**Hand-over after the visit: robot arm for heavy pick-and-place**

The customer is a specialist automation maker that sells through dealers. It needs a floor-mounted four-axis SCARA robot arm for battery packs, gearboxes and full trays, and its present arms stop at lighter loads. It expects 800 a year. Some dealers will later want 800 mm reach, without new tooling.

**Work**
- 20 kg at most, 10 kg usually; reach 1,000 mm; vertical stroke 420 mm.
- Shoulder ±115° at 300°/s, elbow ±135° at 500°/s, lift 900 mm/s, tool rotation 600°/s.
- Loads often sit off-centre: up to 0.6 kg m² about the tool axis.
- Repeatability ±0.05 mm. Two shifts, indoors, 5 to 40 °C.

**Fit**
- Existing plinths: top 300 x 300 mm, four M12 bolts on a 200 mm square.
- Guard roof 1,250 mm above the plinth. Site hoists take 65 kg.
- Existing grippers clamp on a 25 mm shaft and need a 16 mm way through it.
- At the outer arm, users need 15 signal cores, a network line, two 6 mm air lines and one 4 mm.
- The existing control cabinet feeds the motors at 220 V, 2,550 W in total.

**Safety**
- ISO 10218-1. The fence stands outside the whole reach.
- The load must stay up when power fails or the stop circuit opens, and one person must be able to let it down by hand.

**Service**
- Dealers change wear parts and the cable set on site with hand tools.
- A cable change of up to four hours must not lose the axes' positions.

**Cost**
- Factory cost of the arm, without cabinet: about €5,500.

## Design

**What 20 kg at one metre does to the shoulder**

I allow 11 kg for the inner arm, 20 kg for the forearm with its motors and 6 kg at the tool shaft. Stretched out, they load the shoulder bearing with 9.81 × (20 × 1.0 + 20 × 0.65 + 6 × 0.97 + 11 × 0.28) = 411 N m at rest. Lifting 24 kg at 6 m/s² adds 144 N m, so the bearing must take about 555 N m.

The inertia about the shoulder is near 36 kg m². To reach 300°/s (5.2 rad/s) in 0.6 s takes 36 × 5.2 / 0.6 = 312 N m. About the elbow I count 6.5 kg m², and 500°/s in 0.3 s takes 189 N m.

**Two joints from one set of parts**

Both joints use a size 32 strain wave unit with a built-in crossed roller bearing and a coaxial motor.

| Joint | Ratio | Motor | Peak torque | Top speed | Motor speed |
|---|---|---|---|---|---|
| Shoulder | 80:1 | 1,000 W | 350 N m | 360°/s | 4,800 rpm |
| Elbow | 50:1 | 750 W | 200 N m | 575°/s | 4,800 rpm |

The bearing allows 580 N m of tilt, so the controller holds the lift to 6 m/s² with 20 kg at full reach. The masses are estimates, so that limit is set again once the parts are weighed. A load centred 170 mm farther out leaves (580 − 411 − 33) / 27.4 = about 5 m/s².

The elbow motor could sit in the pedestal and drive through a belt. That would take about 2.2 kg off a 0.55 m radius, which is 0.7 of 36 kg m², and put a 550 mm belt's stretch into the tool's position. I put the motor in the forearm, over its joint. The two joints then share adapter, screws, keys and O-rings, which helps the cost.

**A lift that ignores the tool's rotation**

One shaft with both screw thread and spline grooves is compact. But whenever the tool turns, the lift motor must follow it, and the shaft is a special part. I separate the jobs. A hollow spline shaft, the quill, is 25 mm outside and 18 mm inside. A 20 x 20 mm ball screw stands 43 mm behind it.

An upper link joins the nut to the quill's bearings. A 16 mm guide rod, 73 mm behind the quill, runs in a ball bushing, and a tie plate joins the lower ends. At 1,300 N the nut's reaction is 1,300 × 0.02 / 2π = 4.1 N m. Without the rod, this would push the screw sideways with 4.1 / 0.043 = 96 N.

A motor on top of the screw would put the roof at 1,104 + 138 + 30 for shaft and coupling = 1,272 mm, above the 1,250 mm limit. So the 400 W motor stands beside it and drives by a 15 mm belt, 18 to 24 teeth. At 1.27 N m this gives 1.27 × 24/18 × 2π / 0.02 = 530 N before losses, and I rate it at 450 N. The load needs 24 × (9.81 + 6) = 380 N.

With a free top, a 17 mm screw core 0.5 m long has its first bending mode near 49 Hz, and it turns at 45 rev/s at 900 mm/s. An extruded channel, the mast, therefore holds an upper bearing. I estimate 150 Hz with it, to be tested.

**Turning an off-centre load**

To bring 0.6 kg m² to 600°/s in 0.25 s takes 25 N m. Two belt stages of 15:1 in all could give the torque, but the motor would feel 0.6 / 15² = 0.0027 kg m², some 90 times its rotor's inertia. A hollow size 25 strain wave unit at 51:1 cuts that to about eight times. It gives 45 N m rated and 100 N m peak. A 1:1 belt drives it. At 705°/s its input runs at 6,000 rpm, so I take the oil-filled kind, good for 7,500.

**Sawn lengths for the straight pieces, castings for the busy ones**

Column and inner arm are 6063 extrusions, milled and painted. A cast arm would need a second pattern for 800 mm reach. The extrusion is sawn 200 mm shorter, and the die costs little at this volume.

The forearm carries pillars, gear decks, stop bosses and crossed ribs. Milled from solid, it would start as a 27 kg billet (595 × 164 × 103 mm). I cast it in A356-T6 with a 7 mm floor, 1.5° draft on the bosses and 4 mm radii, and mill the seats. Shoulder flange and cable bracket are cast too.

Hood, tower, arm lids and end caps are moulded in PC-ABS, the hood and tower with 3 mm walls. Panels are laser-cut steel. Link, bridge, tie plate and top plate are milled from 6061 for the sake of their bearing seats.

**Thirteen lines across two turning joints**

Cables through the gears would need hollow units with the motors offset. Instead, a 50 mm conduit arches from the shoulder axis to the elbow axis, with a swivel at each end. It follows the inner arm and keeps its shape. The lines are gripped in the column and under the hood, 1.65 m apart, and twist by (132 + 152) / 1.65 = 172° per metre. I specify cables for 360°.

The harness has plugs at both ends, so a dealer changes it whole. A small capacitor board stays with the forearm's encoders and keeps their counts for about five hours, an estimate to be tested.

**Stopping and holding**

The lift motor has a 1.5 N m spring-applied brake. Through belt and screw it holds 1.5 × 24/18 × 2π / 0.02 = 628 N against 235 N of weight. A release button would need the cabinet's 24 V and put up to 235 N on the hand. Instead, the ball screw's upper end has a 5 mm hexagon socket, and the tower's roof an 8 mm hole over it. A hexagon key turns the screw there against the closed brake, without power. At the brake's rated torque, lowering takes 1.5 × 24/18 − 235 × 0.02 / 2π = 1.25 N m, or 16 N on an 80 mm key, and 21 turns for the full stroke. Lines through the roof come out 43 mm from the screw's axis, inside the key's sweep, so on each turn the key is lifted out and set back before it meets them. The brake holds the load meanwhile. The cabinet is locked off first, so that the screw can't start with the key in it.

Polyurethane buffers stop shoulder and elbow one degree past ±132° and ±152°. They are meant to take a run at teaching speed and the drives' peak torque, 350 / 0.133 = 2,630 N at the shoulder and 200 / 0.143 = 1,400 N at the elbow. How far they give under that has still to be worked out and tested. The payload alone carries ½ × 20 × 6.3² = 400 J at full speed and reach, far beyond them. The drives must brake that, and the fence stands outside the reach.

**Building it and getting back in**

- The column is screwed to its foot. The shoulder gear and motor go into the flange, which is lowered in.
- The inner arm goes on next. The forearm is built on a bench with gears, quill, lift and belts, and is screwed to the arm from below.
- Caps and lids close the inner arm. Bracket, hood and the tested harness with its user panel follow, then base panel, bracket cover and tower. Notches at the turning joints and a ring on the guide rod set the zero positions.
- For a belt change, the lift is propped, and tower, user panel, hood and guide rod come off. A 9.5 mm way between the pulleys lets either belt through, so the ball screw stays. For the roll belt the quill's nut comes off too.

**Check against the brief**

- Payload, reach, stroke: met, 20 kg, 550 + 450 = 1,000 mm, 420 mm, with acceleration limited at full load, and further when the arm lifts and swings at once.
- Angles: met, ±132° and ±152°. With the shoulder past 100°, the elbow is kept within 149° to the same side, or the hood would meet the bracket.
- Speeds: met by the drives, 360°/s, 575°/s, 1,000 mm/s and 705°/s, but missed by shoulder and elbow with 20 kg at full stroke. The 10 m/s² allowed sideways there holds the stretched arm to √10 = 3.2 rad/s, 181°/s, at the shoulder. The usual 10 kg may reach √20 = 4.5 rad/s, 256°/s, and misses too. With the quill up and the load centred at the shaft's end, each joint can reach its target alone, but not both at once: stretched, 20 kg would pull with 20 × (0.55 × 5.2² + 0.45 × 14²) = 2,060 N. At 0.12 m below the spline nut's middle that is about 250 N m, and the nut is kept under 110 N m.
- Off-centre load: torque met, 25 N m needed, 45 N m rated. Missed at 600°/s and full stroke: 20 kg centred 170 mm off the axis pulls sideways with 20 × 0.17 × 10.5² = 375 N, against 200 N allowed there, so it must turn slower. Its weight also takes 33 of the nut's 110 N m, so the controller must hold swings there to 77 / 0.54 / 20 = 7.1 m/s², and lower if the load hangs below the shaft's end. We ask the customer whether this and the slower swings above will do.
- Repeatability, two-shift life, 5 to 40 °C: to be tested.
- Plinth and bolts: met, foot 254 x 240 mm, holes on 200 mm.
- Height: met, 1,114 mm at the conduit's crown; to be checked again with the brake on the screw.
- Mass: 57 kg by estimate, under 65 kg; to be weighed.
- Gripper shaft: met in size, 25 mm with an 18 mm bore. Only 31 mm of it stands free below the tie plate, so we ask what length the grippers' clamps need. A closed tower would shut the bore's top, so its roof has a 24 mm opening there for the lines. Their slack for stroke and turn, and a way off the roof that leaves the key's hole free, have still to be worked out.
- User lines: met, a 15-pole socket, a network socket, two 6 mm air fittings and one 4 mm, on panels at base and hood.
- Supply: met, 1,000 + 750 + 400 + 400 = 2,550 W at 220 V.
- Holding the load: met by calculation when the power fails or the stop circuit opens, but missed if the lift belt breaks. The brake acts through the belt, so the load would come down. The brake must move to the ball screw, where it holds 1.5 × 2π / 0.02 = 471 N, with a sensor that closes it if the belt breaks. Only the screw's top is free, and the key needs it too. A brake with a through bore, its lead and a higher tower have still to be worked out there, under the guard roof.
- Lowering by hand: met by calculation, 1.25 N m on a 5 mm key through the tower's roof, without power or the load's weight on the hand. Key and hand have 1,250 − 1,104 = 146 mm under the guard roof.
- ISO 10218-1: to be assessed with the cabinet. A limit on the first axis must hold at full load and speed. The buffers don't, so the cabinet needs safety-rated soft limits, or the arm stronger stops.
- Site service: hand tools suffice by layout; four hours without the harness to be tested. Missed for belts under a closed guard roof: to clear the mast, the tower's top must rise to 1,099 + 401 = 1,500 mm. Can the customer open the roof? If not, tower and hood must be split to come off sideways. To reach the harness's upper plugs, the user panel is lifted 190 mm. Straight up, that would put the conduit's crown at 1,114 + 190 = 1,304 mm, so a tilted lift must be worked out.
- 800 mm version: no new tooling; its clearances are still to be checked.
- Cost: not costed; it must be, against €5,500, before release. Extrusions, shared joint parts and separate standard screw and spline serve it.

The weakest spot is sideways stiffness at full stroke. The quill stands 505 mm out of its nut, and 200 N would bend it alone by 200 × 505³ / (3 × 206,000 × 14,000) = 3 mm. The forearm's twist adds about 1.5 mm by estimate. Rod and tie plate help, and the controller limits sideways acceleration to 10 m/s² with 20 kg there. Settling time must be measured. At full stroke the shaft also ends 86 mm below the foot, so the arm needs its plinth or a table's edge.

The arm is not released before the changes called for above are built, the open tests are passed and the customer has answered. The model still has the brake on the lift motor, no sensor for its belt, and tower and hood in one piece each.

design.py (build123d, millimetres) builds the pieces and their assembly, and ends with product, the parts list, where each made piece names the folder of its shop programs. Its other words: bodies: what moves as one, the first standing still; joins: how the copies of a body hold; joints: a tree, each at 0 in the pose drawn; stops: copies that meet at the end of a range; loops: pins that close a linkage; couples: gears, screws, belts and cables; cables: drawn only; order: each copy with the way it comes from, and how far; show: about six seconds of the product at work; stands: false if it is held, hung or bolted down; mounted: what a wall, door or bench holds; carries: the load of its use; yearly: how many are made in a year; spec: the ratings, loads, sizes and flows of such a product; drives: what moves each axis; tools: tool points with their payload; unit: two parts of one bought reducer or screw. Part 1 of 4:

FILE: design.py
"""Four-axis SCARA robot for 20 kg, with 1000 mm reach and 420 mm stroke."""
import math
from functools import cache

from build123d import *


# Outlines are lists of corners (x, y, radius) of the +y half, from -x to +x.

# Axes
ARM_1, ARM_2, STROKE, OVERTRAVEL = 550, 450, 420, 3
SHOULDER_RANGE, ELBOW_RANGE, ROLL_RANGE = 132, 152, 360

# Screws: clearance hole and pitch by thread size. Those in drives and structure are of class 12.9 and get medium thread lock; none that touches PC-ABS does.
CLEAR = {3: 3.4, 4: 4.5, 5: 5.5, 6: 6.6, 8: 9, 10: 11}
PITCH = {3: 0.5, 4: 0.7, 5: 0.8, 6: 1, 8: 1.25, 10: 1.5, 12: 1.75}
HEAD = {3: 5.5, 4: 7, 5: 8.5, 6: 10, 8: 13, 10: 16, 12: 18}
LEAD_IN, SPOT_DEPTH, PRESS_FIT, CLAMP_GAP, CAST_R = 0.5, 1.5, 0.02, 0.2, 4
DOWEL_D, DOWEL_L, DOWEL_DEPTH, DOWEL_CLEAR = 5, 16, 8, 10
DOWEL_TIGHT, DOWEL_FREE = DOWEL_D - PRESS_FIT, DOWEL_D + 0.02
MARK_W, MARK_L, MARK_DEPTH = 2, 6, 2  # shoulder, elbow and roll are each zeroed by two notches that face each other across the joint

# Pedestal
FOOT = [(-122, 110, 0), (-112, 120, 0), (122, 120, 0), (132, 110, 0)]
FOOT_T, FLOOR_PITCH, FLOOR_HOLE, FLOOR_SPOT = 20, 200, 16, 26  # for M12 bolts on ISO 7089 washers
FOOT_PINS, FOOT_PIN_D = [(-108, 76), (-108, -76)], 6
COLUMN_BACK, COLUMN_HALF, COLUMN_H = 128, 87, 341
COLUMN = [(-114, 0, 190), (-101, 51, 3), (-66, COLUMN_HALF, 3), (COLUMN_BACK, COLUMN_HALF, 4)]
COLUMN_WALL, BACK_WALL, PORT_D, PORT_DEPTH = 7, 10, 17, 20
SIDE_PORTS = [(x, y) for x in (-40, 40, 118) for y in (-79, 79)]
FRONT_PORT = (-101, 0)
PORTS = [*SIDE_PORTS, FRONT_PORT]
COLUMN_DOWELS = [(123, 45), (123, -45)]
FLANGE_Z, FLANGE_T, NOTCH_W, NOTCH_DEPTH = FOOT_T + COLUMN_H, 19, 15, 10
FLANGE_PIN_D, FLANGE_PIN_DEPTH = 3, 6
CUP_D, CUP_H, CUP_FLOOR_D, CUP_ROOT_R = 155, 26, 126, 1.5

# Inner arm; its section's corners are (z, y, radius) about its middle
ARM_Z, ARM_H, ARM_END = 382, 97, 78
ARM_SECTION = [(-ARM_H / 2, 80.5, 6), (0, 84.5, 440), (ARM_H / 2, 80.5, 6)]
ARM_WALL, ARM_ROOM, ARM_ROOM_R, ARM_OPENING = 12, 150, 5, 144
CAP_SCREWS = [(u, v) for u in (-42, 42) for v in (-73, 73)]
CAP_EDGE, CAP_CROWN, CAP_WALL, CAP_EDGE_R = 7, 15, 2.5, 1.5
LID = [(-77, 74, 10), (77, 74, 10)]
LID_RIM, LID_H, LID_SLOPE, LID_DOME, LID_WALL, LID_NOTCH_R, LID_ROOT_R = 5, 13, 9, 700, 2.5, 5, 1
LID_SCREWS = [(x, y) for x in (-68, 68) for y in (-65, 65)]
RECESS_D, RECESS_FLOOR, RECESS_R = 9, 2.5, 0.6

# Size 32 strain wave joint, measured from the output face toward the motor
GEAR_D, GEAR_RING_H, GEAR_H, GEAR_PILOT, GEAR_ROOM, GEAR_ROOM_R = 142, 28, 44, 110, 144, 3
GEAR_OUT_PCD, GEAR_OUT_N, GEAR_IN_PCD, GEAR_IN_N = 132, 12, 100, 16
GEAR_SINK, GEAR_STEP, GEAR_FLOOR, GEAR_CBORE, GEAR_CBORE_DEPTH, WASHER_T = 2, 31, 16, 11, 6.5, 1
ADAPTER_T, ADAPTER_SPIGOT, ADAPTER_SPIGOT_H, ADAPTER_BORE = 12, 82, 7, 40
MOTOR_FACE = GEAR_H + GEAR_FLOOR + ADAPTER_T
ORING_CORD, ORING_GROOVE, ORING_DEPTH, ORING_OUT, ORING_IN = 1.5, 2.1, 1.15, 116, 86
ORING_SPIGOT, ORING_MOTOR, SPIGOT_SEAL_Z = 79, 74, -3.5
SHOULDER_RATIO, ELBOW_RATIO, ROLL_RATIO = 80, 50, 51

# Servo motors with the usual 80 and 60 mm flanges
BIG = dict(side=80, pilot=70, pcd=90, hole=7, shaft=19, reach=35, key=6, key_l=25, rotor=42)
SMALL = dict(side=60, pilot=50, pcd=70, hole=5.5, shaft=14, reach=30, key=5, key_l=20, rotor=30)
MOTOR_FLANGE, MOTOR_PILOT_H, ENCODER_H, BRAKE_H = 8, 3, 24, 34
SHOULDER_MOTOR_L, ELBOW_MOTOR_L, BELT_MOTOR_L = 111, 96, 80

# Forearm, measured from its underside on the quill's axis
FORE_Z, BAND_H = 495, 53
FOREARM = [(-68, 0, 130), (-57, 40, 9), (-32, 82, 58), (478, 82, 130), (518, 66, 16), (538, 0, 150)]
FLOOR_T, FORE_WALL, LIP_INSET, LIP_TOP, LUG_TOP, LUG_W, LUG_T, LUG_INSET = 7, 6.5, 2.6, 60, 80, 20, 14, 1.7
SKIRT_SCREWS, SKIRT_SCREW_Z = (14, 211, 408), 71
ELBOW_FACE = ARM_Z + ARM_H - GEAR_SINK - FORE_Z
ELBOW_RING_D, ELBOW_RING_H, ELBOW_RING_R = 158, 13, 1.5
ELBOW_MARK = (ARM_2, 1 - ELBOW_RING_D / 2)
ELBOW_PAD, ELBOW_BOSS_H = ELBOW_FACE + GEAR_H + GEAR_FLOOR, 21
ROLL_DECK_D, ROLL_DECK_SHIFT, ELBOW_DECK_D, ELBOW_DECK_SHIFT = 250, 50, 280, 50
PILLAR_Y, PILLAR_L, PILLAR_W, RIB_T, RIB_H, RIB_END = 52, 36, 16, 8, 40, 77
CROSS_RIB, BRACES = 66, [((66, RIB_END), (211, -RIB_END)), ((211, RIB_END), (357, -55)), ((373, 54), (402, 32))]  # crossed against twist
GUSSETS = [(73, 24), (365, 28)]  # x, length: webs between pillar and wall, where the ribs meet
STOP_R, POST_D, POST_SPACER, SPACER_BORE = 143, 16, 5, 10.5
SHOULDER_BUFFER, ELBOW_BUFFER = dict(screw=12, d=30), dict(screw=10, d=28)
STOP_ANGLE = 180 - (ELBOW_RANGE + 1) - math.degrees(2 * math.asin((ELBOW_BUFFER["d"] + POST_D) / 4 / STOP_R))
ELBOW_STOPS = [(ARM_2 - STOP_R * math.cos(math.radians(STOP_ANGLE)), s * STOP_R * math.sin(math.radians(STOP_ANGLE))) for s in (1, -1)]
BACKSTOP, BACKSTOP_SPACER = (245, 0), 10  # meets the inner arm's side before the elbow's buffers are solid
SHOULDER_STOP, STOP_SEAT_D, STOP_SEAT_ANGLE = (-133, 0), 44, 25
STOP_SEAT = Vector(*SHOULDER_STOP).rotate(Axis.Z, -SHOULDER_RANGE - 1) + Vector(0, (STOP_SEAT_D - SHOULDER_BUFFER["d"]) / 2).rotate(Axis.Z, STOP_SEAT_ANGLE)
STOP_SEATS = [(STOP_SEAT.X, s * STOP_SEAT.Y) for s in (1, -1)]  # hollows in the flange's sides, which the shoulder's buffer meets nearly head on

# Roll axis: size 25 hollow strain wave unit, ball spline and nose
ROLL_D, ROLL_PILOT, ROLL_OUT_PCD, ROLL_IN_PCD, ROLL_N = 110, 85, 102, 77, 12
ROLL_SEAT, ROLL_TOP, ROLL_FACE, ROLL_BOSS_H, ROLL_HOLE = 12, 36, -4, 16, 88
ROLL_SHAFT, ROLL_SHAFT_TOP, ROLL_SHAFT_PCD = 38, 44, 33.5
NOSE_D, NOSE_TOP, NOSE_SEAM, NOSE_STEP, SLEEVE_D, SLEEVE_END = 92, -1, -20, -43, 58, -100
SLEEVE_PCD, SLEEVE_SLOT, SLEEVE_EAR, SLEEVE_TAP = 82, 9, 6, 9
QUILL_D, QUILL_BORE, QUILL_END, QUILL_TOP = 25, 18, -161, 592
SPLINE_D, SPLINE_L, SPLINE_FLANGE, SPLINE_FLANGE_T, SPLINE_PCD, SPLINE_CBORE, SPLINE_CBORE_DEPTH = 42, 71, 65, 9, 52, 9.5, 5.4
SPLINE_TOP, SPLINE_BOSS_D, SPLINE_BOSS_H = ROLL_FACE - 0.5, 64, 8
NOSE_MARK, ROLL_MARK = (0, NOSE_D / 2 + 2.5), (0, NOSE_D / 2 + 5)  # in the nose's rim and over it; in line when the quill's flat looks forward
COLLAR_D, COLLAR_H = 40, 8
TIE_Z, TIE_T, TIE_R, TIE_END, TIE_HALF, TIE_SLIT, TIE_SCREW_X, TIE_EDGE = -130, 20, 30, 93, 14, 1.5, 86, 1

# Lift: ball screw, bridge, mast and upper link
ROD_X, ROD_D, ROD_SEAT, BUSH_D, BUSH_L, BUSH_BOSS, BUSH_BOSS_H, BUSH_SCREW = 73, 16, 14, 28, 37, 40, 41, (91.5, 0)
SCREW_X, SCREW_D, SCREW_LEAD, JOURNAL, SCREW_KEY = 43, 20, 20, 12, 4
NUT_D, NUT_L, NUT_FLANGE, NUT_FLATS, NUT_FLANGE_T, NUT_PCD = 36, 52, 58, 44, 10, 47
FLOAT = 0.6  # ball nut and rod find their own places in the link, and are tightened with the quill at the bottom of its stroke
BRIDGE_Z, DECK_Z, DECK_TOP, BRIDGE_X, BRIDGE_GAP = 66, 83, 101, (24, 92), 88
BRIDGE_SCREWS = [(x, s * PILLAR_Y) for x in (56, 84) for s in (1, -1)]
BRIDGE_DOWELS = [(70, PILLAR_Y), (70, -PILLAR_Y)]
CAP_PLATE, CAP_T, CAP_HOLES = (36, 50), 3, [(x, y) for x in (-11, 11) for y in (-20, 20)]
MAST = [(34, 36.5, 2), (73, 36.5, 4), (89, 17.5, 4)]
MAST_ROOM = [(20, 32, 0), (71.5, 32, 0), (86, 14.5, 3)]
MAST_PORTS, MAST_PORT_D, MAST_TAP = [(70, 27), (70, -27)], 13, 18
RING_BUFFER = (22, 32, 6)
NUT_Z = DECK_TOP + CAP_T + RING_BUFFER[2] + OVERTRAVEL + STROKE
LINK_T, LINK_R, LINK_WAIST, LINK_NUT_R, LINK_ROD_R = 36, 30, 6, 23, 11.5
LINK_TOP = NUT_Z + NUT_L - NUT_FLANGE_T
TOP_PLATE, TOP_Z, TOP_T = [(23, 14, 6), *MAST], NUT_Z + NUT_L + OVERTRAVEL + RING_BUFFER[2], 10
TOP_FLOOR, TOP_WAY, TOP_FLOAT, TOP_RELIEF, TOP_SINK, TOP_CBORE, PEG_HOLE = 3, 18, 0.5, (35, 59), 3.5, 12, 9
TOP_BEARING_Z = TOP_Z + TOP_FLOOR + TOP_FLOAT
RETAINER_T, RETAINER_BORE, RETAINER_PCD, RETAINER_FLAT, RETAINER_MOUTH, RETAINER_TAP = 3, 38, 50, 20, 24, 10
B7905, B6005, B6001, B6901, PAIR_GAP = (25, 42, 9), (25, 47, 12), (12, 28, 8), (12, 24, 6), 14
PAIR_H = 2 * B7905[2] + PAIR_GAP  # both spacers are ground to suit the quill's bearings, so that the set has this height
THRUST_SHIM = (20, 28, 0.2)  # to DIN 988, under the screw's bearings; 0.2 to 0.7 thick, chosen so that they stand 0.1 to 0.2 proud of the bridge
LINK_STEP, LINK_STEP_X = 0.5, 22  # the link is lower round the quill's bearings, so that the ball nut's flange floats clear over them
LINK_FACE = LINK_T - LINK_STEP
RETAINER_Z, LINK_FLOOR = LINK_TOP - LINK_STEP + CLAMP_GAP, LINK_FACE + CLAMP_GAP - PAIR_H

# HTD 5M belt drives, with the grooves of ISO 13050
BELT_PITCH, BELT_T, PITCH_LINE, BELT_EDGE, ROLL_BELT_W, LIFT_BELT_W = 5, 1.7, 0.57, 1, 9, 15
BELT_WAY = 9.5  # between the roll pulley's top and the screw pulley's rim: either belt, 3.8 thick with its teeth, is drawn through here
GROOVE_DEPTH, GROOVE_R, GROOVE_FLARE, TOOTH_R = 2.2, 1.6, 6, 0.5
ROLL_TEETH, LIFT_TEETH, SCREW_TEETH = 32, 18, 24
ROLL_TEETH_W, LIFT_TEETH_W = ROLL_BELT_W + 2 * BELT_EDGE, LIFT_BELT_W + 2 * BELT_EDGE
ROLL_MOTOR_X, ROLL_MOTOR_Z, ROLL_PULLEY_Z, LIFT_MOTOR_X, LIFT_MOTOR_Z = 365, 71, 43, 298, 95
HUB_D, HUB_H, RIM_T, RIM_OUT, RIM_RELIEF, RIM_RELIEF_Z = 26, 7, 1.5, 1.9, 60, 39
LIFT_PULLEY_Z = ROLL_PULLEY_Z + ROLL_TEETH_W + BELT_WAY + RIM_T
PLATE_T, PLATE_SIDE, WING_W, WING_Y, TAB_W, TAB_L, TAB_SCREW = 5, 62, 44, 63, 22, 24, 16
PLATE_SCREWS = [(x, s * PILLAR_Y) for x in (-10, 10) for s in (1, -1)]

# Hood and tower
WALL, DRAFT = 3, math.tan(math.radians(1))
SKIRT_OUT, SKIRT_TOP, SKIRT_STEP, HOOD_TOP = 1, 91, 2.2, 279
CROWN = [(-100, 100, 2), (-14, 137, 5), (52, 161, 12), (121, 182, 17), (191, 199, 20), (263, 212, 21), (337, 222, 15), (412, 228, 9), (560, 231, 5)]  # x, crease, rise
CROWN_HALF, FLARE_R, TURRET_R, CREASE_R, EDGE_R = 78, 20, 4, 2, 1.5
APRON_Z, APRON_SLOPE, APRON_R, TURRET_Z = 156, math.tan(math.radians(30)), 30, 195
TURRET_FOOT = [(228, 29, 14), (249, 51, 8), (385, 77, 400), (570, 88, 0)]
TURRET_TOP = [(268, 27, 12), (284, 47, 6), (395, 74, 400), (570, 86, 0)]
TOWER = [(-46, 21, 22), (-21, 45, 26), (77, 45, 10), (97, 21, 10)]
SEAM_Z, TOWER_H, TOWER_DRAFT, TOWER_EDGE = 208, 401, math.tan(math.radians(0.52)), 6
HOOKS, WINDOW_W, WINDOW_Z, WINDOW_H = (11, 60), 14, 196, 7
HOOK_W, HOOK_T, HOOK_BARB, HOOK_SLACK, LAP, LAP_H = 8, 1.25, 1, 0.25, 1.45, 3
LEAF_H, LEAF_SLOT, STEM_W, STEM_R = 9, 4, 14, 1.5
HOOKS_X, HOOKS_SPAN = sum(HOOKS) / 2, HOOKS[1] - HOOKS[0]
PEG_D, PEG_BORE, PEG_L = 7.6, 4.4, 12
LINE_WAY, KEY_WAY, KEY_ACROSS, KEY_DEPTH = 24, 8, 5, 8  # openings in the tower's roof, for lines into the quill and for the key that turns the ball screw by hand; the key's socket

# User panel on the hood
PANEL = [(316, 45, 10), (440, 67, 100), (492, 65, 20), (519, 36, 15)]
PANEL_OPENING = [(326, 38, 8), (420, 49, 60), (511, 42, 14)]
LEDGE_OUT, LEDGE_RAMP, LEDGE_BACK_T = (2, 4), 10, 2  # the ledge under the panel: its reach past the panel below and above, the run of its slopes, and its thickness behind the posts
PANEL_T, HOOD_GATE, HOOD_GATE_D = 2, (321, 0), 7  # the sprue is drilled out under the panel
PANEL_POSTS, PANEL_POST_D = [(470, 59), (470, -59)], 12
PANEL_SCREWS, PANEL_BOSS_D, PANEL_PILOT, PANEL_PILOT_DEPTH, HOOD_HOLE = [(322, 39), (322, -39), (414, 55), (414, -55)], 8, 2.8, 8, 5
HOOD_AIR, HOOD_NET, HOOD_DSUB, HOOD_LAMP = [(342, 26), (342, 0), (342, -26)], (375, 26), (371, -14), (404, 0)
SIGNAL_BOARD, SIGNAL_AT, SIGNAL_HOLES = (28, 72), (493, 0), [(0, 31), (0, -31)]
SIGNAL_PLUGS = {"brake": -19, "controller": 0, "lamp": 10}
HOOD_EARTH = (412, -30)

# Sockets and plugs inside the robot, as (across, along) of their bodies; no two on one plate are alike
PLUG_BODIES = {"motors": (18, 36), "encoders": (14, 34), "user": (12, 26), "shoulder motor": (14, 14), "shoulder encoder": (10, 14)}
PLUG_EAR, PLUG_FLANGE_T, PLUG_H, PLUG_TAIL = 8, 2, 24, 10
BAR_W, BAR_H, BAR_PITCH, BAR_EAR, BAR_BORE = 9, 7, 6, 7, 3.5  # earth bars, with one way to each conductor

# Plug plate under the user panel, where the harness parts from the motors' leads
PLUG_PLATE, PLUG_Z = [(462, 66, 4), (488, 66, 8), (512, 52, 4)], 190
HOOD_PLUGS, HOOD_BAR, HOOD_BAR_WAYS = {"motors": (499, 26), "encoders": (499, -26)}, (472, 29), 4
BACKUP_BOARD, BACKUP_AT, BACKUP_HOLES, BACKUP_PLUG, BACKUP_STANDOFF_L = (26, 56), (474, -23), [(0, 24), (0, -24)], (0, 16), 8

# Connector panel on the column's back, as (across, up) about its middle
BASE_PANEL, BASE_WINDOW, BASE_PANEL_Z = (136, 216), (112, 190), 145
BASE_SCREWS = [(u, v) for u in (-61, 61) for v in (-100, 0, 100)]
BASE_POWER, BASE_ENCODER, BASE_AIR, BASE_DSUB, BASE_NET, BASE_EARTH = (-26, -66), (32, -62), [(10, 5), (-16, 5), (-42, 5)], (0, -22), (40, 5), (-31, -29)
# It carries a second plug plate on posts, where the harness and the shoulder's motor part from the panel's own short loom
BASE_PLATE, BASE_PLATE_AT, BASE_POSTS = (108, 75), (0, -56), [(48, -26), (-48, -26), (4, -86)]
BASE_PLUGS = {"shoulder motor": (-44, -65), "motors": (-20, -59), "user": (4, -55), "encoders": (26, -59), "shoulder encoder": (46, -65)}
BASE_BAR, BASE_BAR_WAYS = (0, -25), 10
BATTERY_AT, BATTERY_WINDOW, BATTERY_LID, BATTERY_SCREWS = (0, 58), (68, 46), (96, 56), [(-42, 0), (42, 0)]
BATTERY_BOARD, BATTERY_HOLES = (84, 66), [(u, v) for u in (-36, 36) for v in (-29, 29)]
BATTERY_PLUGS = {"encoders": (-3, -26), "shoulder encoder": (24, -26)}
BOARD_T, STANDOFF_D, STANDOFF_L, HOLDER_PEGS = 1.6, 4.2, 20, [(-23.2, 6), (23.2, -6)]
DSUB_CUT, DSUB_SCREWS, CLINCH_HOLE, STUD_HOLE = (28, 11), 33.3, 5.4 - PRESS_FIT, 4 - PRESS_FIT
FLANGE_EARTH, FOREARM_EARTH, EARTH_TAP, LUG_EYE = (100, -45), (498, 45), 10, 0.8

# Clamp for the harness behind the column's window: a pair of jaws to DIN 3015-1, group 5, drawn shut on a steel yoke with 2 N m
CLAMP_X, CLAMP_Z, CLAMP_L, CLAMP_H, JAW_H, CLAMP_BORE, CLAMP_SCREWS, JAW_CBORE = 75, 212, 71, 30, 29, 35, [(-26, 0), (26, 0)], 11
YOKE_T, YOKE_HALF, YOKE_END, YOKE_SCREWS, YOKE_CBORE, YOKE_SINK = 3, 50, 68, [(u, v) for u in (-62, 62) for v in (-8, 8)], 8, 4.5
YOKE_H = COLUMN_BACK - BACK_WALL - CLAMP_X + JAW_H + YOKE_T
INSERT_SQUEEZE, INSERT_RIM, INSERT_RIM_T = 0.75, 42, 2  # the rubber inserts are drawn free, so much larger a side than their seats

# Bracket, as (x, z) lines of its back, of the edge of its side band and of its front
BRACKET_BACK = [(-37, 684), (48, 684), (188, 558), (188, 323)]
ARM_RELIEF = [(0, 490), (8, 472), (8, 392), (0, 381)]  # depth, z: keeps the front clear of the arm until its stop is solid
BRACKET_BAND = [(-31, 652), (45, 652), (163, 547), *((163, z) for _, z in ARM_RELIEF), (163, 323)]
BRACKET_FRONT = [(-23, 615), (20, 615), (COLUMN_BACK, 525), *((COLUMN_BACK + depth, z) for depth, z in ARM_RELIEF), (COLUMN_BACK, 323)]
BRACKET_HALF, BRACKET_FLAT, BRACKET_WALL, BRACKET_SIDE, BRACKET_NOSE_R = 38, 13, 5, 9, 6
SHOE_HALF, SHOE_END, SHOE_WALL = 50, (158, 260), 9
SHOE_SCREWS, CABLE_Z = [(y, z) for y in (-31, 31) for z in (278, 306)], 294
CABLE_WAY, CABLE_SLEEVE_T = [(-25, 20, 16), (25, 20, 16)], 3  # passes the harness's plugs, one at a time
COVER_T, COVER_R, COVER_STEP = 2, 2, 8
SWIVEL_PLATE, SWIVEL_PLATE_T = [(-35.5, BRACKET_HALF, 12), (47.5, BRACKET_HALF, 2)], 3
SWIVEL_EARTH, COVER_EARTH = (38, 14), (150, 18)

# Conduit
CONDUIT_D, CONDUIT_BORE, CONDUIT_SPRING, SWIVEL_D, SWIVEL_H, SWIVEL_THREAD, SWIVEL_BORE, SWIVEL_SOCKET = 50, 43, 814, 60, 33, 40, 34, 15
SWIVEL_HOLE, SWIVEL_NECK = SWIVEL_THREAD + 0.4, 8
SWIVEL_TAIL, GLAND_TAIL, GLAND_GRIP, GLAND_CONE, GLAND_L, GLAND_MOUTH, M40_FLATS = 11, 18, 8, (39, 34), 18, 32, 46  # the hood's swivel ends in a gland


# ---------------------------------------------------------------- sketching aids
def ring(pcd, count, start=0, at=(0, 0)):
    """Points evenly spaced on a circle."""
    return [(at[0] + pcd / 2 * math.cos(a), at[1] + pcd / 2 * math.sin(a)) for a in (math.radians(start + 360 * k / count) for k in range(count))]


def moved(points, at):
    return [(at[0] + x, at[1] + y) for x, y in points]


def outline(half, inset=0, z=0):
    """The symmetric face through the corners of one half, drawn in by inset, at height z."""
    corners = [*half, *((x, -y, r) for x, y, r in reversed(half) if y)]
    arcs = []
    for k, (x, y, r) in enumerate(corners):
        p = Vector(x, y, z)
        a, b = ((Vector(*corners[i % len(corners)][:2], z) - p).normalized() for i in (k - 1, k + 1))
        middle, half_angle = (a + b).normalized(), math.radians(a.get_angle(b)) / 2
        p += middle * (inset / math.sin(half_angle))
        r = max(r - inset, 0.5) if r else 0
        arcs.append((p + a * (r / math.tan(half_angle)), p + middle * (r / math.sin(half_angle) - r), p + b * (r / math.tan(half_angle)), r))
    edges = []
    for k, (start, middle, end, r) in enumerate(arcs):
        edges.append(Edge.make_line(arcs[k - 1][2], start))
        if r:
            edges.append(Edge.make_three_point_arc(start, middle, end))
    return -Face(Wire(edges))


def hull(circles):
    """The face inside a band drawn tight round circles (x, y, radius), listed anticlockwise."""
    def normal(a, b):
        return math.atan2(b[1] - a[1], b[0] - a[0]) - math.acos((a[2] - b[2]) / math.dist(a[:2], b[:2]))
    on = lambda c, angle: (c[0] + c[2] * math.cos(angle), c[1] + c[2] * math.sin(angle))
    edges = []
    for k, c in enumerate(circles):
        after = circles[(k + 1) % len(circles)]
        start, end = normal(circles[k - 1], c), normal(c, after)
        edges.append(Edge.make_three_point_arc(on(c, start), on(c, start + (end - start) % math.tau / 2), on(c, end)))
        edges.append(Edge.make_line(on(c, end), on(after, end)))
    return Face(Wire(edges))


def tapered(half, *levels):
    """A solid through the outline at each (z, inset)."""
    return Solid.make_loft([outline(half, inset, z).outer_wire() for z, inset in levels], ruled=True)


def polygon(points, plane=Plane.XY):
    return plane * Face(Wire.make_polygon(points))


def turned(profile, mode=Mode.ADD, at=(0, 0)):
    """Revolves a profile of (radius, z) about the upright through at."""
    revolve(polygon(profile, Plane.XZ.shift_origin((0, 0, 0))).moved(Pos(*at)), Axis((*at, 0), (0, 0, 1)), mode=mode)


def discs(points, d, z0, z1, mode=Mode.ADD, plane=Plane.XY):
    with Locations(*(plane.location * Pos(x, y, (z0 + z1) / 2) for x, y in points)):
        Cylinder(d / 2, abs(z1 - z0), mode=mode)


def holes(points, d, z0, z1, plane=Plane.XY):
    discs(points, d, z0, z1, Mode.SUBTRACT, plane)


def seat(at, d, mouth, floor):
    """A bore for a fit, with a lead-in at its mouth."""
    way = math.copysign(LEAD_IN, floor - mouth)
    turned([(0, mouth), (d / 2 + LEAD_IN, mouth), (d / 2, mouth + way), (d / 2, floor), (0, floor)], Mode.SUBTRACT, at)


def slot(at, width, travel, angle=0):
    """The face of a slot that lets a pin or screw move so far."""
    a, b = ring(travel, 2, angle, at)
    return hull([(*a, width / 2), (*b, width / 2)])


def dowel_slot(pair):
    return slot(pair[1], DOWEL_FREE, 1, 90)


def dowel_seats(pair, face, way):
    """A hole for the first of two dowels, and a slot toward it for the second."""
    holes(pair[:1], DOWEL_FREE, face, face + way * DOWEL_CLEAR)
    extrude(dowel_slot(pair).moved(Pos(0, 0, face)), DOWEL_CLEAR, (0, 0, way), mode=Mode.SUBTRACT)


def oring_groove(bore, face, way):
    r = (bore + ORING_CORD) / 2
    turned([(r - ORING_GROOVE / 2, face), (r + ORING_GROOVE / 2, face), (r + ORING_GROOVE / 2, face + way * ORING_DEPTH), (r - ORING_GROOVE / 2, face + way * ORING_DEPTH)], Mode.SUBTRACT)


def block(x, y, z, mode=Mode.ADD):
    with Locations((sum(x) / 2, sum(y) / 2, sum(z) / 2)):
        Box(abs(x[1] - x[0]), abs(y[1] - y[0]), abs(z[1] - z[0]), mode=mode)


def cones(points, d, z0, z1, draft=1.5, mode=Mode.ADD):
    """Drafted bosses or pins, d across at z1 and wider toward z0."""
    for at in points:
        turned([(0, z0), (d / 2 + abs(z1 - z0) * math.tan(math.radians(draft)), z0), (d / 2, z1), (0, z1)], mode, at)


def pillar(at, length, width, z0, z1, draft=1.5, r=0):
    """A drafted, round-cornered boss or rib, of the given size at its top."""
    r = r or min(length, width) / 2 - 1
    return tapered([(-length / 2, width / 2, r), (length / 2, width / 2, r)], (z0, -(z1 - z0) * math.tan(math.radians(draft))), (z1, 0)).moved(Pos(*at))


def rib(a, b):
    """A drafted rib on the forearm's floor, from one point to another."""
    return Pos((Vector(*a) + Vector(*b)) / 2) * pillar((0, 0), math.dist(a, b), RIB_T, 1, RIB_H).rotate(Axis.Z, math.degrees(math.atan2(b[1] - a[1], b[0] - a[0])))


def zero_mark(at, face, way):
    """Cuts a notch along y, that way into the face at that height."""
    extrude(slot(at, MARK_W, MARK_L, 90).moved(Pos(0, 0, face)), MARK_DEPTH, (0, 0, way), mode=Mode.SUBTRACT)


def side_plane(x, y, z):
    """An upright plane along the arm, facing away from its middle."""
    return Plane((x, y, z), x_dir=(1, 0, 0), z_dir=(0, math.copysign(1, y), 0))


def rectangle(size, r, at=(0, 0), z=0):
    return outline([(-size[0] / 2, size[1] / 2, r), (size[0] / 2, size[1] / 2, r)], z=z).moved(Pos(*at))


def corners(room, above):
    """The edges of a moulding's room that reach above that height and in which its faces meet at an angle: the moulding's inside corners."""
    faces = {}
    for face in room.faces():
        for edge in face.edges():
            faces.setdefault(edge, []).append(face)
    angle = lambda edge: faces[edge][0].normal_at(edge @ 0.5).get_angle(faces[edge][-1].normal_at(edge @ 0.5))
    return [edge for edge in faces if (edge @ 0.5).Z > above + 0.1 and angle(edge) > 10]


def hexagon(across, z):
    return polygon([(x, y, z) for x, y in ring(across / math.cos(math.pi / 6), 6)])


O = [(0, 0)]
GEAR_OUT = ring(GEAR_OUT_PCD, GEAR_OUT_N, 15)
GEAR_IN = ring(GEAR_IN_PCD, GEAR_IN_N)
GEAR_LONG, GEAR_SHORT = GEAR_IN[::4], [p for k, p in enumerate(GEAR_IN) if k % 4]
ROLL_OUT, ROLL_IN, ROLL_HUB = ring(ROLL_OUT_PCD, ROLL_N, 15), ring(ROLL_IN_PCD, ROLL_N, 15), ring(ROLL_SHAFT_PCD, 6)
SPLINE_HOLES, SPLINE_DOWEL, SLEEVE_HOLES = ring(SPLINE_PCD, 4, 45), ring(SPLINE_PCD, 1), ring(SLEEVE_PCD, 3, 60)
NUT_HOLES = [p for start in (45, 90, 135) for p in ring(NUT_PCD, 2, start, (SCREW_X, 0))]
RETAINER_HOLES = ring(RETAINER_PCD, 3, 60)
FLOOR_HOLES = [(x * FLOOR_PITCH / 2, y * FLOOR_PITCH / 2) for x in (-1, 1) for y in (-1, 1)]
ELBOW_AT, SCREW_AT, ROD_AT = (ARM_2, 0), (SCREW_X, 0), (ROD_X, 0)
BELT_MOTORS = [(LIFT_MOTOR_X, LIFT_MOTOR_Z), (ROLL_MOTOR_X, ROLL_MOTOR_Z)]


def motor_holes(motor):
    return ring(motor["pcd"], 4, 45)


# ---------------------------------------------------------------- pedestal
def make_foot_plate():
    with BuildPart() as part:
        extrude(outline(FOOT), FOOT_T)
        holes(FLOOR_HOLES, FLOOR_HOLE, 0, FOOT_T)
        holes(FLOOR_HOLES, FLOOR_SPOT, FOOT_T - SPOT_DEPTH, FOOT_T)
        holes(FOOT_PINS, FOOT_PIN_D, 0, FOOT_T)
        holes(PORTS, CLEAR[8], 0, FOOT_T)
        holes(PORTS, NOTCH_W, 0, NOTCH_DEPTH)
        dowel_seats(COLUMN_DOWELS, FOOT_T, -1)
    return part.part


def column_section():
    room = [*COLUMN[:-1], (COLUMN_BACK - BACK_WALL + COLUMN_WALL, COLUMN_HALF, 12)]
    with BuildSketch() as ports:
        with Locations(*PORTS):
            Circle(PORT_D / 2)
    with BuildSketch() as section:
        add(outline(COLUMN))
        add(outline(room, COLUMN_WALL).cut(ports.sketch), mode=Mode.SUBTRACT)
    return section.sketch


def column_back(z=0):
    """The column's back face: x across, y up from height z."""
    return Plane((COLUMN_BACK, 0, z), x_dir=(0, 1, 0), z_dir=(1, 0, 0))


def make_column():
    with BuildPart() as part:
        extrude(column_section(), COLUMN_H)
        for end, way in ((0, 1), (COLUMN_H, -1)):
            holes(PORTS, 8, end, end + way * PORT_DEPTH)
            holes(COLUMN_DOWELS, DOWEL_TIGHT, end, end + way * DOWEL_DEPTH)
        # Connector window and cable way
        extrude(column_back(BASE_PANEL_Z - FOOT_T) * rectangle(BASE_WINDOW, 10), -BACK_WALL, mode=Mode.SUBTRACT)
        holes(BASE_SCREWS, 4, -BACK_WALL, 0, column_back(BASE_PANEL_Z - FOOT_T))
        extrude(column_back(CABLE_Z - FOOT_T) * outline(CABLE_WAY), -BACK_WALL, mode=Mode.SUBTRACT)
        holes(YOKE_SCREWS, CLEAR[4], -BACK_WALL, 0, column_back(CLAMP_Z - FOOT_T))
        holes(YOKE_SCREWS, YOKE_CBORE, -YOKE_SINK, 0, column_back(CLAMP_Z - FOOT_T))
        holes(SHOE_SCREWS, 6, -BACK_WALL, 0, column_back(-FOOT_T))
    return part.part


def gear_housing(at, face, way, mouth):
    """Cuts the seat of a size 32 unit whose output face lies at height face, with the motor toward way."""
    z = lambda h: face + way * h
    top = z(GEAR_H + GEAR_FLOOR)
    with BuildPart() as room:
        discs([at], GEAR_ROOM, mouth, z(GEAR_STEP))
        fillet(room.edges().sort_by(Axis.Z)[0 if way < 0 else -1], GEAR_ROOM_R)
    add(room.part, mode=Mode.SUBTRACT)
    seat(at, GEAR_PILOT, z(GEAR_STEP), z(GEAR_H))
    seat(at, ADAPTER_SPIGOT, top, z(GEAR_H))
    holes(moved(GEAR_IN, at), CLEAR[5], z(GEAR_H), top)
    holes(moved(GEAR_SHORT, at), GEAR_CBORE, top - way * GEAR_CBORE_DEPTH, top)


SHOULDER_FACE = ARM_Z + GEAR_SINK - FLANGE_Z
CUP_BOTTOM = SHOULDER_FACE - GEAR_H - GEAR_FLOOR


def flange_cup(stock=0):
    """The cast cup under the shoulder flange."""
    with BuildPart() as part:
        cones(O, CUP_D, 0, -CUP_H)
        cones(O, CUP_FLOOR_D, 0, CUP_BOTTOM - stock)
        fillet(part.edges(Select.NEW).filter_by_position(Axis.Z, -CUP_H - 0.1, -CUP_H + 0.1), CAST_R)
    return part.part


def make_shoulder_flange():
    with BuildPart() as part:
        extrude(outline(COLUMN), FLANGE_T)
        add(flange_cup())
        fillet(part.faces().filter_by(Plane.XY).filter_by_position(Axis.Z, -0.1, 0.1)[0].inner_wires()[0].edges(), CUP_ROOT_R)
        gear_housing((0, 0), SHOULDER_FACE, -1, FLANGE_T)
        holes(PORTS, CLEAR[8], 0, FLANGE_T)
        holes(PORTS, NOTCH_W, FLANGE_T - NOTCH_DEPTH, FLANGE_T)
        for x, y in SIDE_PORTS:
            block((x - NOTCH_W / 2, x + NOTCH_W / 2), (y, 2 * y), (FLANGE_T - NOTCH_DEPTH, FLANGE_T), Mode.SUBTRACT)
        block((FRONT_PORT[0], 2 * FRONT_PORT[0]), (-NOTCH_W / 2, NOTCH_W / 2), (FLANGE_T - NOTCH_DEPTH, FLANGE_T), Mode.SUBTRACT)
        dowel_seats(COLUMN_DOWELS, 0, 1)
        holes([FLANGE_EARTH], 4, 0, EARTH_TAP)
        holes(STOP_SEATS, STOP_SEAT_D, 0, FLANGE_T)
        zero_mark((0, -COLUMN_HALF), FLANGE_T, -1)
        holes(O, FLANGE_PIN_D, -FLANGE_PIN_DEPTH, 0, side_plane(0, -COLUMN_HALF, FLANGE_T / 2))
    return part.part


ADAPTER_FIT = ADAPTER_SPIGOT / 2 - 0.02
ADAPTER_OUTSIDE = [(ADAPTER_FIT - LEAD_IN, -ADAPTER_SPIGOT_H), (ADAPTER_FIT, LEAD_IN - ADAPTER_SPIGOT_H), (ADAPTER_FIT, 0), (GEAR_PILOT / 2, 0), (GEAR_PILOT / 2, ADAPTER_T)]
ADAPTER_INSIDE = [(BIG["pilot"] / 2 + LEAD_IN, ADAPTER_T), (BIG["pilot"] / 2, ADAPTER_T - LEAD_IN), (BIG["pilot"] / 2, ADAPTER_T - MOTOR_PILOT_H - 1), (ADAPTER_BORE / 2, ADAPTER_T - MOTOR_PILOT_H - 1), (ADAPTER_BORE / 2, -ADAPTER_SPIGOT_H)]


def make_motor_adapter():
    """Shuts the gear's grease in with two O-rings, and comes out with motor and wave generator in one."""
    floor, low, high = ADAPTER_FIT - ORING_DEPTH, SPIGOT_SEAL_Z - ORING_GROOVE / 2, SPIGOT_SEAL_Z + ORING_GROOVE / 2
    with BuildPart() as part:
        turned(ADAPTER_OUTSIDE + ADAPTER_INSIDE)
        turned([(floor, low), (ADAPTER_SPIGOT, low), (ADAPTER_SPIGOT, high), (floor, high)], Mode.SUBTRACT)
        oring_groove(ORING_MOTOR, ADAPTER_T, -1)
        holes(GEAR_LONG, CLEAR[5], 0, ADAPTER_T)
        holes(motor_holes(BIG), 6, 0, ADAPTER_T)
    return part.part


def base_panel_blank():
    with BuildSketch() as blank:
        add(rectangle(BASE_PANEL, 5))
        add(rectangle(BATTERY_WINDOW, 3, BATTERY_AT), mode=Mode.SUBTRACT)
        add(rectangle(DSUB_CUT, 2, BASE_DSUB), mode=Mode.SUBTRACT)
        for points, d in ((BASE_SCREWS + BASE_POSTS, CLEAR[4]), ([BASE_POWER], 40.4), ([BASE_ENCODER], 25.4), (BASE_AIR[::2], 14.4), (BASE_AIR[1:2], 12.4), ([BASE_NET], 20.4)):
            with Locations(*points):
                Circle(d / 2, mode=Mode.SUBTRACT)
    return blank.sketch


BASE_DSUB_HOLES = moved(ring(DSUB_SCREWS, 2), BASE_DSUB)


def make_base_panel():
    with BuildPart() as part:
        extrude(base_panel_blank(), PANEL_T)
        holes(moved(BATTERY_SCREWS, BATTERY_AT), CLINCH_HOLE, 0, PANEL_T)
        holes([BASE_EARTH], STUD_HOLE, 0, PANEL_T)
        holes(BASE_DSUB_HOLES, CLEAR[3], 0, PANEL_T)
        holes(moved(BATTERY_HOLES, BATTERY_AT), STANDOFF_D - PRESS_FIT, 0, PANEL_T)
    return part.part


def make_clamp_yoke():
    """Stands on the inside of the column's back wall, and carries the harness's clamp between motor and window."""
    inside = YOKE_HALF - YOKE_T
    with BuildPart() as part:
        with BuildSketch(Plane.XZ) as section:
            with BuildLine():
                Polyline((0, 0), (YOKE_HALF, 0), (YOKE_HALF, YOKE_H - YOKE_T), (YOKE_END, YOKE_H - YOKE_T), (YOKE_END, YOKE_H), (inside, YOKE_H), (inside, YOKE_T), (0, YOKE_T), close=True)
            make_face()
            for corners, r in ((((inside, YOKE_T), (YOKE_HALF, YOKE_H - YOKE_T)), YOKE_T), (((YOKE_HALF, 0), (inside, YOKE_H)), 2 * YOKE_T)):
                fillet([section.vertices().sort_by_distance(corner)[0] for corner in corners], r)
            mirror(about=Plane.YZ)
        extrude(amount=CLAMP_H / 2, both=True)
        holes(CLAMP_SCREWS, 6, 0, YOKE_T)
        holes(YOKE_SCREWS, 4, YOKE_H - YOKE_T, YOKE_H)
    return part.part


def make_battery_lid():
    with BuildPart() as part:
        extrude(rectangle(BATTERY_LID, 4), PANEL_T)
        holes(BATTERY_SCREWS, CLEAR[4], 0, PANEL_T)
    return part.part


def board(size, screws, pegs=()):
    with BuildPart() as part:
        extrude(rectangle(size, 0), BOARD_T)
        holes(screws, 3.2, 0, BOARD_T)
        if pegs:
            holes(pegs, 2.6, 0, BOARD_T)
    return part.part


def make_battery_board():
    """With two holes for the pegs of an AA cell's holder."""
    return board(BATTERY_BOARD, BATTERY_HOLES, HOLDER_PEGS)


def make_signal_board():
    return board(SIGNAL_BOARD, SIGNAL_HOLES)


def make_backup_board():
    """Stays with the forearm's motors, and keeps their turn counts while the harness is unplugged."""
    return board(BACKUP_BOARD, BACKUP_HOLES)


# ---------------------------------------------------------------- bracket
def beside(line, gap):
    """The open line of (x, z) points, shifted to its left by gap."""
    ways = [(Vector(*b) - Vector(*a)).normalized() for a, b in zip(line, line[1:])]
    lefts = [Vector(-w.Y, w.X) for w in (ways[0], *ways, ways[-1])]
    shifts = [(a + b) * (gap / (1 + a.dot(b))) for a, b in zip(lefts, lefts[1:])]
    return [(x + s.X, z + s.Y) for (x, z), s in zip(line, shifts)]


def across(*rows):
    """A ruled solid, symmetric about y = 0, through rows of (y, side outline)."""
    rows = sorted([*rows, *((-y, points) for y, points in rows if y)], key=lambda row: row[0])
    return Solid.make_loft([Wire.make_polygon([(x, y, z) for x, z in points]) for y, points in rows], ruled=True)


SHOE_TOP = BRACKET_BACK[-1]
COVER_LINE = [*BRACKET_BACK, SHOE_END]


def round_nose(channel):
    """Rounds the sides and the chin of the bracket's nose."""
    top, chin = BRACKET_BACK[0][1] - 1, BRACKET_FRONT[0]
    inner = lambda e: e.center().Z > chin[1] + 1 and abs(e.center().Y) < BRACKET_FLAT + 1
    return channel.fillet(BRACKET_NOSE_R, [e for e in channel.edges() if e.bounding_box().max.X < chin[0] + 1 and e.center().Z < top and not inner(e)])


def bracket_body():
    """The cranked channel and the shoe that lies on the column, solid."""
    side = lambda line: [*BRACKET_BACK, *reversed(line)]
    with BuildPart() as part:
        add(round_nose(across((BRACKET_FLAT, side(BRACKET_FRONT)), (BRACKET_HALF, side(BRACKET_BAND)))))
        add(across((SHOE_HALF, [SHOE_TOP, SHOE_END, (COLUMN_BACK, SHOE_END[1]), (COLUMN_BACK, SHOE_TOP[1])])))
        with BuildSketch(Plane.XZ):
            # The corners follow the cover's bends
            with BuildLine():
                back = FilletPolyline(*COVER_LINE, radius=COVER_R)
                Polyline(back @ 1, (COVER_LINE[0][0], SHOE_END[1]), back @ 0)
            make_face()
        extrude(amount=SHOE_HALF, both=True, mode=Mode.INTERSECT)
    return part.part


def bracket_room():
    """The cable way, open to the back. The nose's wall is no thicker than the floor, so that it freezes with it."""
    (x0, z0), (x1, z1) = beside([BRACKET_BACK[0], BRACKET_FRONT[0]], BRACKET_WALL)
    nose = lambda z: (x0 + (x1 - x0) * (z - z0) / (z1 - z0), z)

    def side(line):
        back, front = beside(BRACKET_BACK, 1), beside(line, BRACKET_WALL)
        back[0], front[0] = nose(back[0][1]), nose(front[0][1])
        back[-1], front[-1] = (back[-1][0], SHOE_TOP[1] - 12), (max(front[-1][0], COLUMN_BACK + BRACKET_WALL), SHOE_TOP[1] - 12)
        return [*back, *reversed(front)]
    top, bottom, front = SHOE_TOP[1] - BRACKET_WALL, SHOE_END[1] + BRACKET_WALL, COLUMN_BACK + SHOE_WALL
    with BuildPart() as part:
        add(across((BRACKET_FLAT - 3, side(BRACKET_FRONT)), (BRACKET_HALF - BRACKET_SIDE, side(beside(BRACKET_BAND, -BRACKET_SIDE)))))
        add(across((SHOE_HALF - BRACKET_SIDE, [(SHOE_TOP[0] + 1, top), (SHOE_TOP[0] + 1, bottom), (front, bottom), (front, top)])))
    return part.part


def cover_plane(leg, along):
    """The plane of one leg of the bracket's back, that far along it, facing out."""
    (x0, z0), (x1, z1) = COVER_LINE[leg:leg + 2]
    way = Vector(x1 - x0, 0, z1 - z0).normalized()
    return Plane(Vector(x0, 0, z0) + way * along, x_dir=way, z_dir=(-way.Z, 0, way.X))


COVER_Y, SHOE_Y = BRACKET_HALF - BRACKET_SIDE / 2, SHOE_HALF - BRACKET_SIDE / 2
SWIVEL_SCREWS = [(x, s * COVER_Y) for x in (-17, 33) for s in (1, -1)]
COVER_SCREWS = [(leg, along, s * y) for leg, along, y in ((1, 14, COVER_Y), (1, 150, COVER_Y), (2, 40, COVER_Y), (2, 200, COVER_Y), (3, 45, SHOE_Y)) for s in (1, -1)]
COVER_TAP, COVER_HOLE, SHOE_SPOT = 9, 5.2, 14

def make_bracket():
    with BuildPart() as part:
        add(bracket_body())
        add(bracket_room(), mode=Mode.SUBTRACT)
        extrude(column_back(CABLE_Z) * outline(CABLE_WAY), SHOE_WALL + 1, mode=Mode.SUBTRACT)
        holes(SHOE_SCREWS, CLEAR[6], 0, SHOE_WALL, column_back())
        holes(SHOE_SCREWS, SHOE_SPOT, SHOE_WALL - SPOT_DEPTH, SHOE_WALL, column_back())
        for leg, along, y in COVER_SCREWS:
            holes([(0, y)], 4, -COVER_TAP, 0, cover_plane(leg, along))
        holes(SWIVEL_SCREWS, 4, BRACKET_BACK[0][1] - COVER_TAP, BRACKET_BACK[0][1])
    return part.part


def make_bracket_cover():
    """Closes the bracket's back over the harness."""
    line = COVER_LINE[1:]
    with BuildPart() as part:
        with BuildSketch(Plane.XZ):
            with BuildLine():
                FilletPolyline(*line, radius=COVER_R)
                FilletPolyline(*beside(line, COVER_T), radius=COVER_R + COVER_T)
                for end in (0, -1):
                    Line(line[end], beside(line, COVER_T)[end])
            make_face()
        extrude(amount=BRACKET_HALF, both=True)
        wide = math.dist(SHOE_TOP, SHOE_END) - COVER_STEP
        extrude(cover_plane(3, COVER_STEP + wide / 2) * rectangle((wide, 2 * SHOE_HALF), 0), COVER_T)
        holes([COVER_EARTH], STUD_HOLE, 0, COVER_T, cover_plane(2, 0))
        for leg, along, y in COVER_SCREWS:
            holes([(0, y)], COVER_HOLE, 0, 2 * COVER_T, cover_plane(leg, along))
    return part.part


def swivel_plate_blank():
    with BuildSketch() as blank:
        add(outline(SWIVEL_PLATE))
        Circle(SWIVEL_HOLE / 2, mode=Mode.SUBTRACT)
    return blank.sketch


def make_swivel_plate():
    """Carries the conduit's swivel on the bracket's top."""
    with BuildPart() as part:
        extrude(swivel_plate_blank(), SWIVEL_PLATE_T)
        holes(SWIVEL_SCREWS, CLEAR[4], 0, SWIVEL_PLATE_T)
        holes([SWIVEL_EARTH], STUD_HOLE, 0, SWIVEL_PLATE_T)
    return part.part


# ---------------------------------------------------------------- inner arm
def arm_end(way):
    """The end face of the arm toward +x or -x: x up, z out."""
    return Plane((ARM_END if way > 0 else -ARM_1 - ARM_END, 0, ARM_H / 2), x_dir=(0, 0, 1), z_dir=(way, 0, 0))


def arm_section():
    with BuildSketch() as section:
        add(outline(ARM_SECTION))
        RectangleRounded(ARM_H - 2 * ARM_WALL, ARM_ROOM, ARM_ROOM_R, mode=Mode.SUBTRACT)
    return section.sketch


ARM_ELBOW, ARM_POST, CAP_TAP, ARM_MARK_Y = (-ARM_1, 0), (STOP_R - ARM_1, 0), 10, -79


def make_inner_arm():
    with BuildPart() as part:
        extrude(arm_end(-1) * arm_section(), -ARM_1 - 2 * ARM_END)
        # Each gear lies on one wall, and is reached through the other
        for at, near, far, way in (((0, 0), 0, ARM_H, 1), (ARM_ELBOW, ARM_H, 0, -1)):
            seat(at, GEAR_D, near, near + way * GEAR_SINK)
            holes(moved(GEAR_OUT, at), CLEAR[5], near, near + way * ARM_WALL)
            holes([at], ARM_OPENING, far, far - way * (ARM_WALL + 2))
            holes(moved(LID_SCREWS, at), 4, far, far - way * ARM_WALL)
            zero_mark((at[0], ARM_MARK_Y), near, way)
        holes([SHOULDER_STOP], SHOULDER_BUFFER["screw"], 0, ARM_WALL)
        holes([ARM_POST], 10, ARM_H - ARM_WALL, ARM_H)
        for way in (1, -1):
            holes(CAP_SCREWS, 4, -CAP_TAP, 0, arm_end(way))
    return part.part


def cap_body(wall=0):
    """The end cap's outside, or with a wall the room in it, whose corners are rounded with half the wall."""
    half = ARM_SECTION[1][1]
    with BuildPart() as part:
        with BuildSketch(Plane.YZ):
            with BuildLine():
                ThreePointArc((-half, CAP_EDGE - wall), (0, CAP_CROWN - wall), (half, CAP_EDGE - wall))
                Polyline((half, CAP_EDGE - wall), (half, 0), (-half, 0), (-half, CAP_EDGE - wall))
            make_face()
        extrude(amount=ARM_H, both=True)
        add(tapered(ARM_SECTION, (0, wall), (2 * CAP_CROWN, wall + 4 * CAP_CROWN * DRAFT)), mode=Mode.INTERSECT)
        if wall:
            cones(CAP_SCREWS, RECESS_D + 2 * wall, CAP_CROWN, 0, mode=Mode.SUBTRACT)
            fillet(corners(part.part, 0), wall / 2)
        else:
            fillet([e for e in part.edges() if e.bounding_box().min.Z > 1], CAP_EDGE_R)
    return part.part


def screw_recesses(points, top):
    """Holes for M4 button heads, each in a recess whose floor is rounded outside the head."""
    with BuildPart() as recesses:
        cones(points, RECESS_D, top, RECESS_FLOOR, 1)
        fillet(recesses.edges().group_by(Axis.Z)[0], RECESS_R)
    add(recesses.part, mode=Mode.SUBTRACT)
    holes(points, CLEAR[4], 0, RECESS_FLOOR)


def make_end_cap():
    with BuildPart() as part:
        add(cap_body())
        add(cap_body(CAP_WALL), mode=Mode.SUBTRACT)
        screw_recesses(CAP_SCREWS, CAP_CROWN)
    return part.part


def lid_body(wall=0):
    """The domed lid's outside, or with a wall the room in it, whose corners are rounded with half the wall; each corner of the lid is notched for its screw."""
    side, floor = 6 * LID_NOTCH_R, 0 if wall else RECESS_FLOOR
    notch = tapered([(-side / 2, side / 2, LID_NOTCH_R), (side / 2, side / 2, LID_NOTCH_R)], (floor, -wall), (LID_H, -wall - LID_H * DRAFT))
    if not wall:
        notch = notch.fillet(LID_ROOT_R, notch.edges().group_by(Axis.Z)[0])
    with BuildPart() as part:
        add(tapered(LID, (0, wall), (LID_RIM - 0.7 * wall, wall + LID_RIM * DRAFT), (LID_H + 1 - wall, LID_SLOPE + wall / 4)))
        with Locations(Pos(0, 0, LID_H - LID_DOME) * Rot(90, 0, 0)):
            Sphere(LID_DOME - wall, mode=Mode.INTERSECT)
        for x, y in LID_SCREWS:
            add(notch.moved(Pos(x + math.copysign(side / 2 - LID_NOTCH_R, x), y + math.copysign(side / 2 - LID_NOTCH_R, y))), mode=Mode.SUBTRACT)
        if wall:
            fillet(corners(part.part, 0), wall / 2)
    return part.part


def make_arm_lid():
    with BuildPart() as part:
        add(lid_body())
        add(lid_body(LID_WALL), mode=Mode.SUBTRACT)
        holes(LID_SCREWS, CLEAR[4], 0, RECESS_FLOOR)
    return part.part


def spacer(height):
    with BuildPart() as part:
        discs(O, POST_D, 0, height)
        holes(O, SPACER_BORE, 0, height)
    return part.part


def make_stop_spacer():
    return spacer(POST_SPACER)


def make_backstop_spacer():
    return spacer(BACKSTOP_SPACER)


# ---------------------------------------------------------------- forearm
FORE_HALF = FOREARM[2][1]
LUG_Y = FORE_HALF - LIP_INSET


def forearm_room():
    """The hollow of the tub, whose floor rises to a deck at each gear."""
    with BuildPart() as part:
        add(tapered(FOREARM, (FLOOR_T, FORE_WALL + 1), (LIP_TOP, FORE_WALL - 0.2)))
        fillet(part.edges().group_by(Axis.Z)[0], CAST_R)
        cones([(-ROLL_DECK_SHIFT, 0)], ROLL_DECK_D, 1, ROLL_BOSS_H, 3, Mode.SUBTRACT)
        cones([(ARM_2 + ELBOW_DECK_SHIFT, 0)], ELBOW_DECK_D, 1, ELBOW_BOSS_H, 3, Mode.SUBTRACT)
    return part.part


def forearm_casting(stock=0):
    """The tub with its ribs, pillars and bosses, which stand higher by stock before they are machined."""
    with BuildPart() as part:
        add(tapered(FOREARM, (-stock, -stock * DRAFT), (LIP_TOP, LIP_TOP * DRAFT)))
        add(forearm_room(), mode=Mode.SUBTRACT)
        for x in SKIRT_SCREWS:
            for s in (1, -1):
                add(pillar((x, s * (FORE_HALF - LUG_INSET - LUG_T / 2)), LUG_W, LUG_T, 1, LUG_TOP, 1.1))
        cones([ROD_AT], BUSH_BOSS, 1, BUSH_BOSS_H + stock)
        cones([BUSH_SCREW], 14, 1, BUSH_BOSS_H + stock)
        cones([ELBOW_AT], CUP_FLOOR_D, 1, ELBOW_PAD + stock)
        cones([*PANEL_POSTS, FOREARM_EARTH], PANEL_POST_D + 4, 1, ELBOW_PAD + stock)
        for s in (1, -1):
            add(pillar((BRIDGE_DOWELS[0][0], s * PILLAR_Y), PILLAR_L + 8, PILLAR_W, 1, BRIDGE_Z + stock))
            for x, face in BELT_MOTORS:
                add(pillar((x, s * PILLAR_Y), PILLAR_L, PILLAR_W, 1, face - PLATE_T + stock))
            add([rib((x0, s * y0), (x1, s * y1)) for (x0, y0), (x1, y1) in BRACES])
            add([pillar((x, s * (PILLAR_Y + RIB_END) / 2), length, RIB_END - PILLAR_Y, 1, RIB_H, r=2) for x, length in GUSSETS])
        add(rib((CROSS_RIB, -RIB_END), (CROSS_RIB, RIB_END)))
        cones([*ELBOW_STOPS, BACKSTOP], 22, 1, STOP_BOSS_H)
    return part.part


PILLAR_TAP, BUSH_TAP, STOP_TAP, STOP_BOSS_H, ROLL_ROOM, ROD_ROOM = 14, 10, 22, 30, ROLL_D + 4, ROD_D + 4
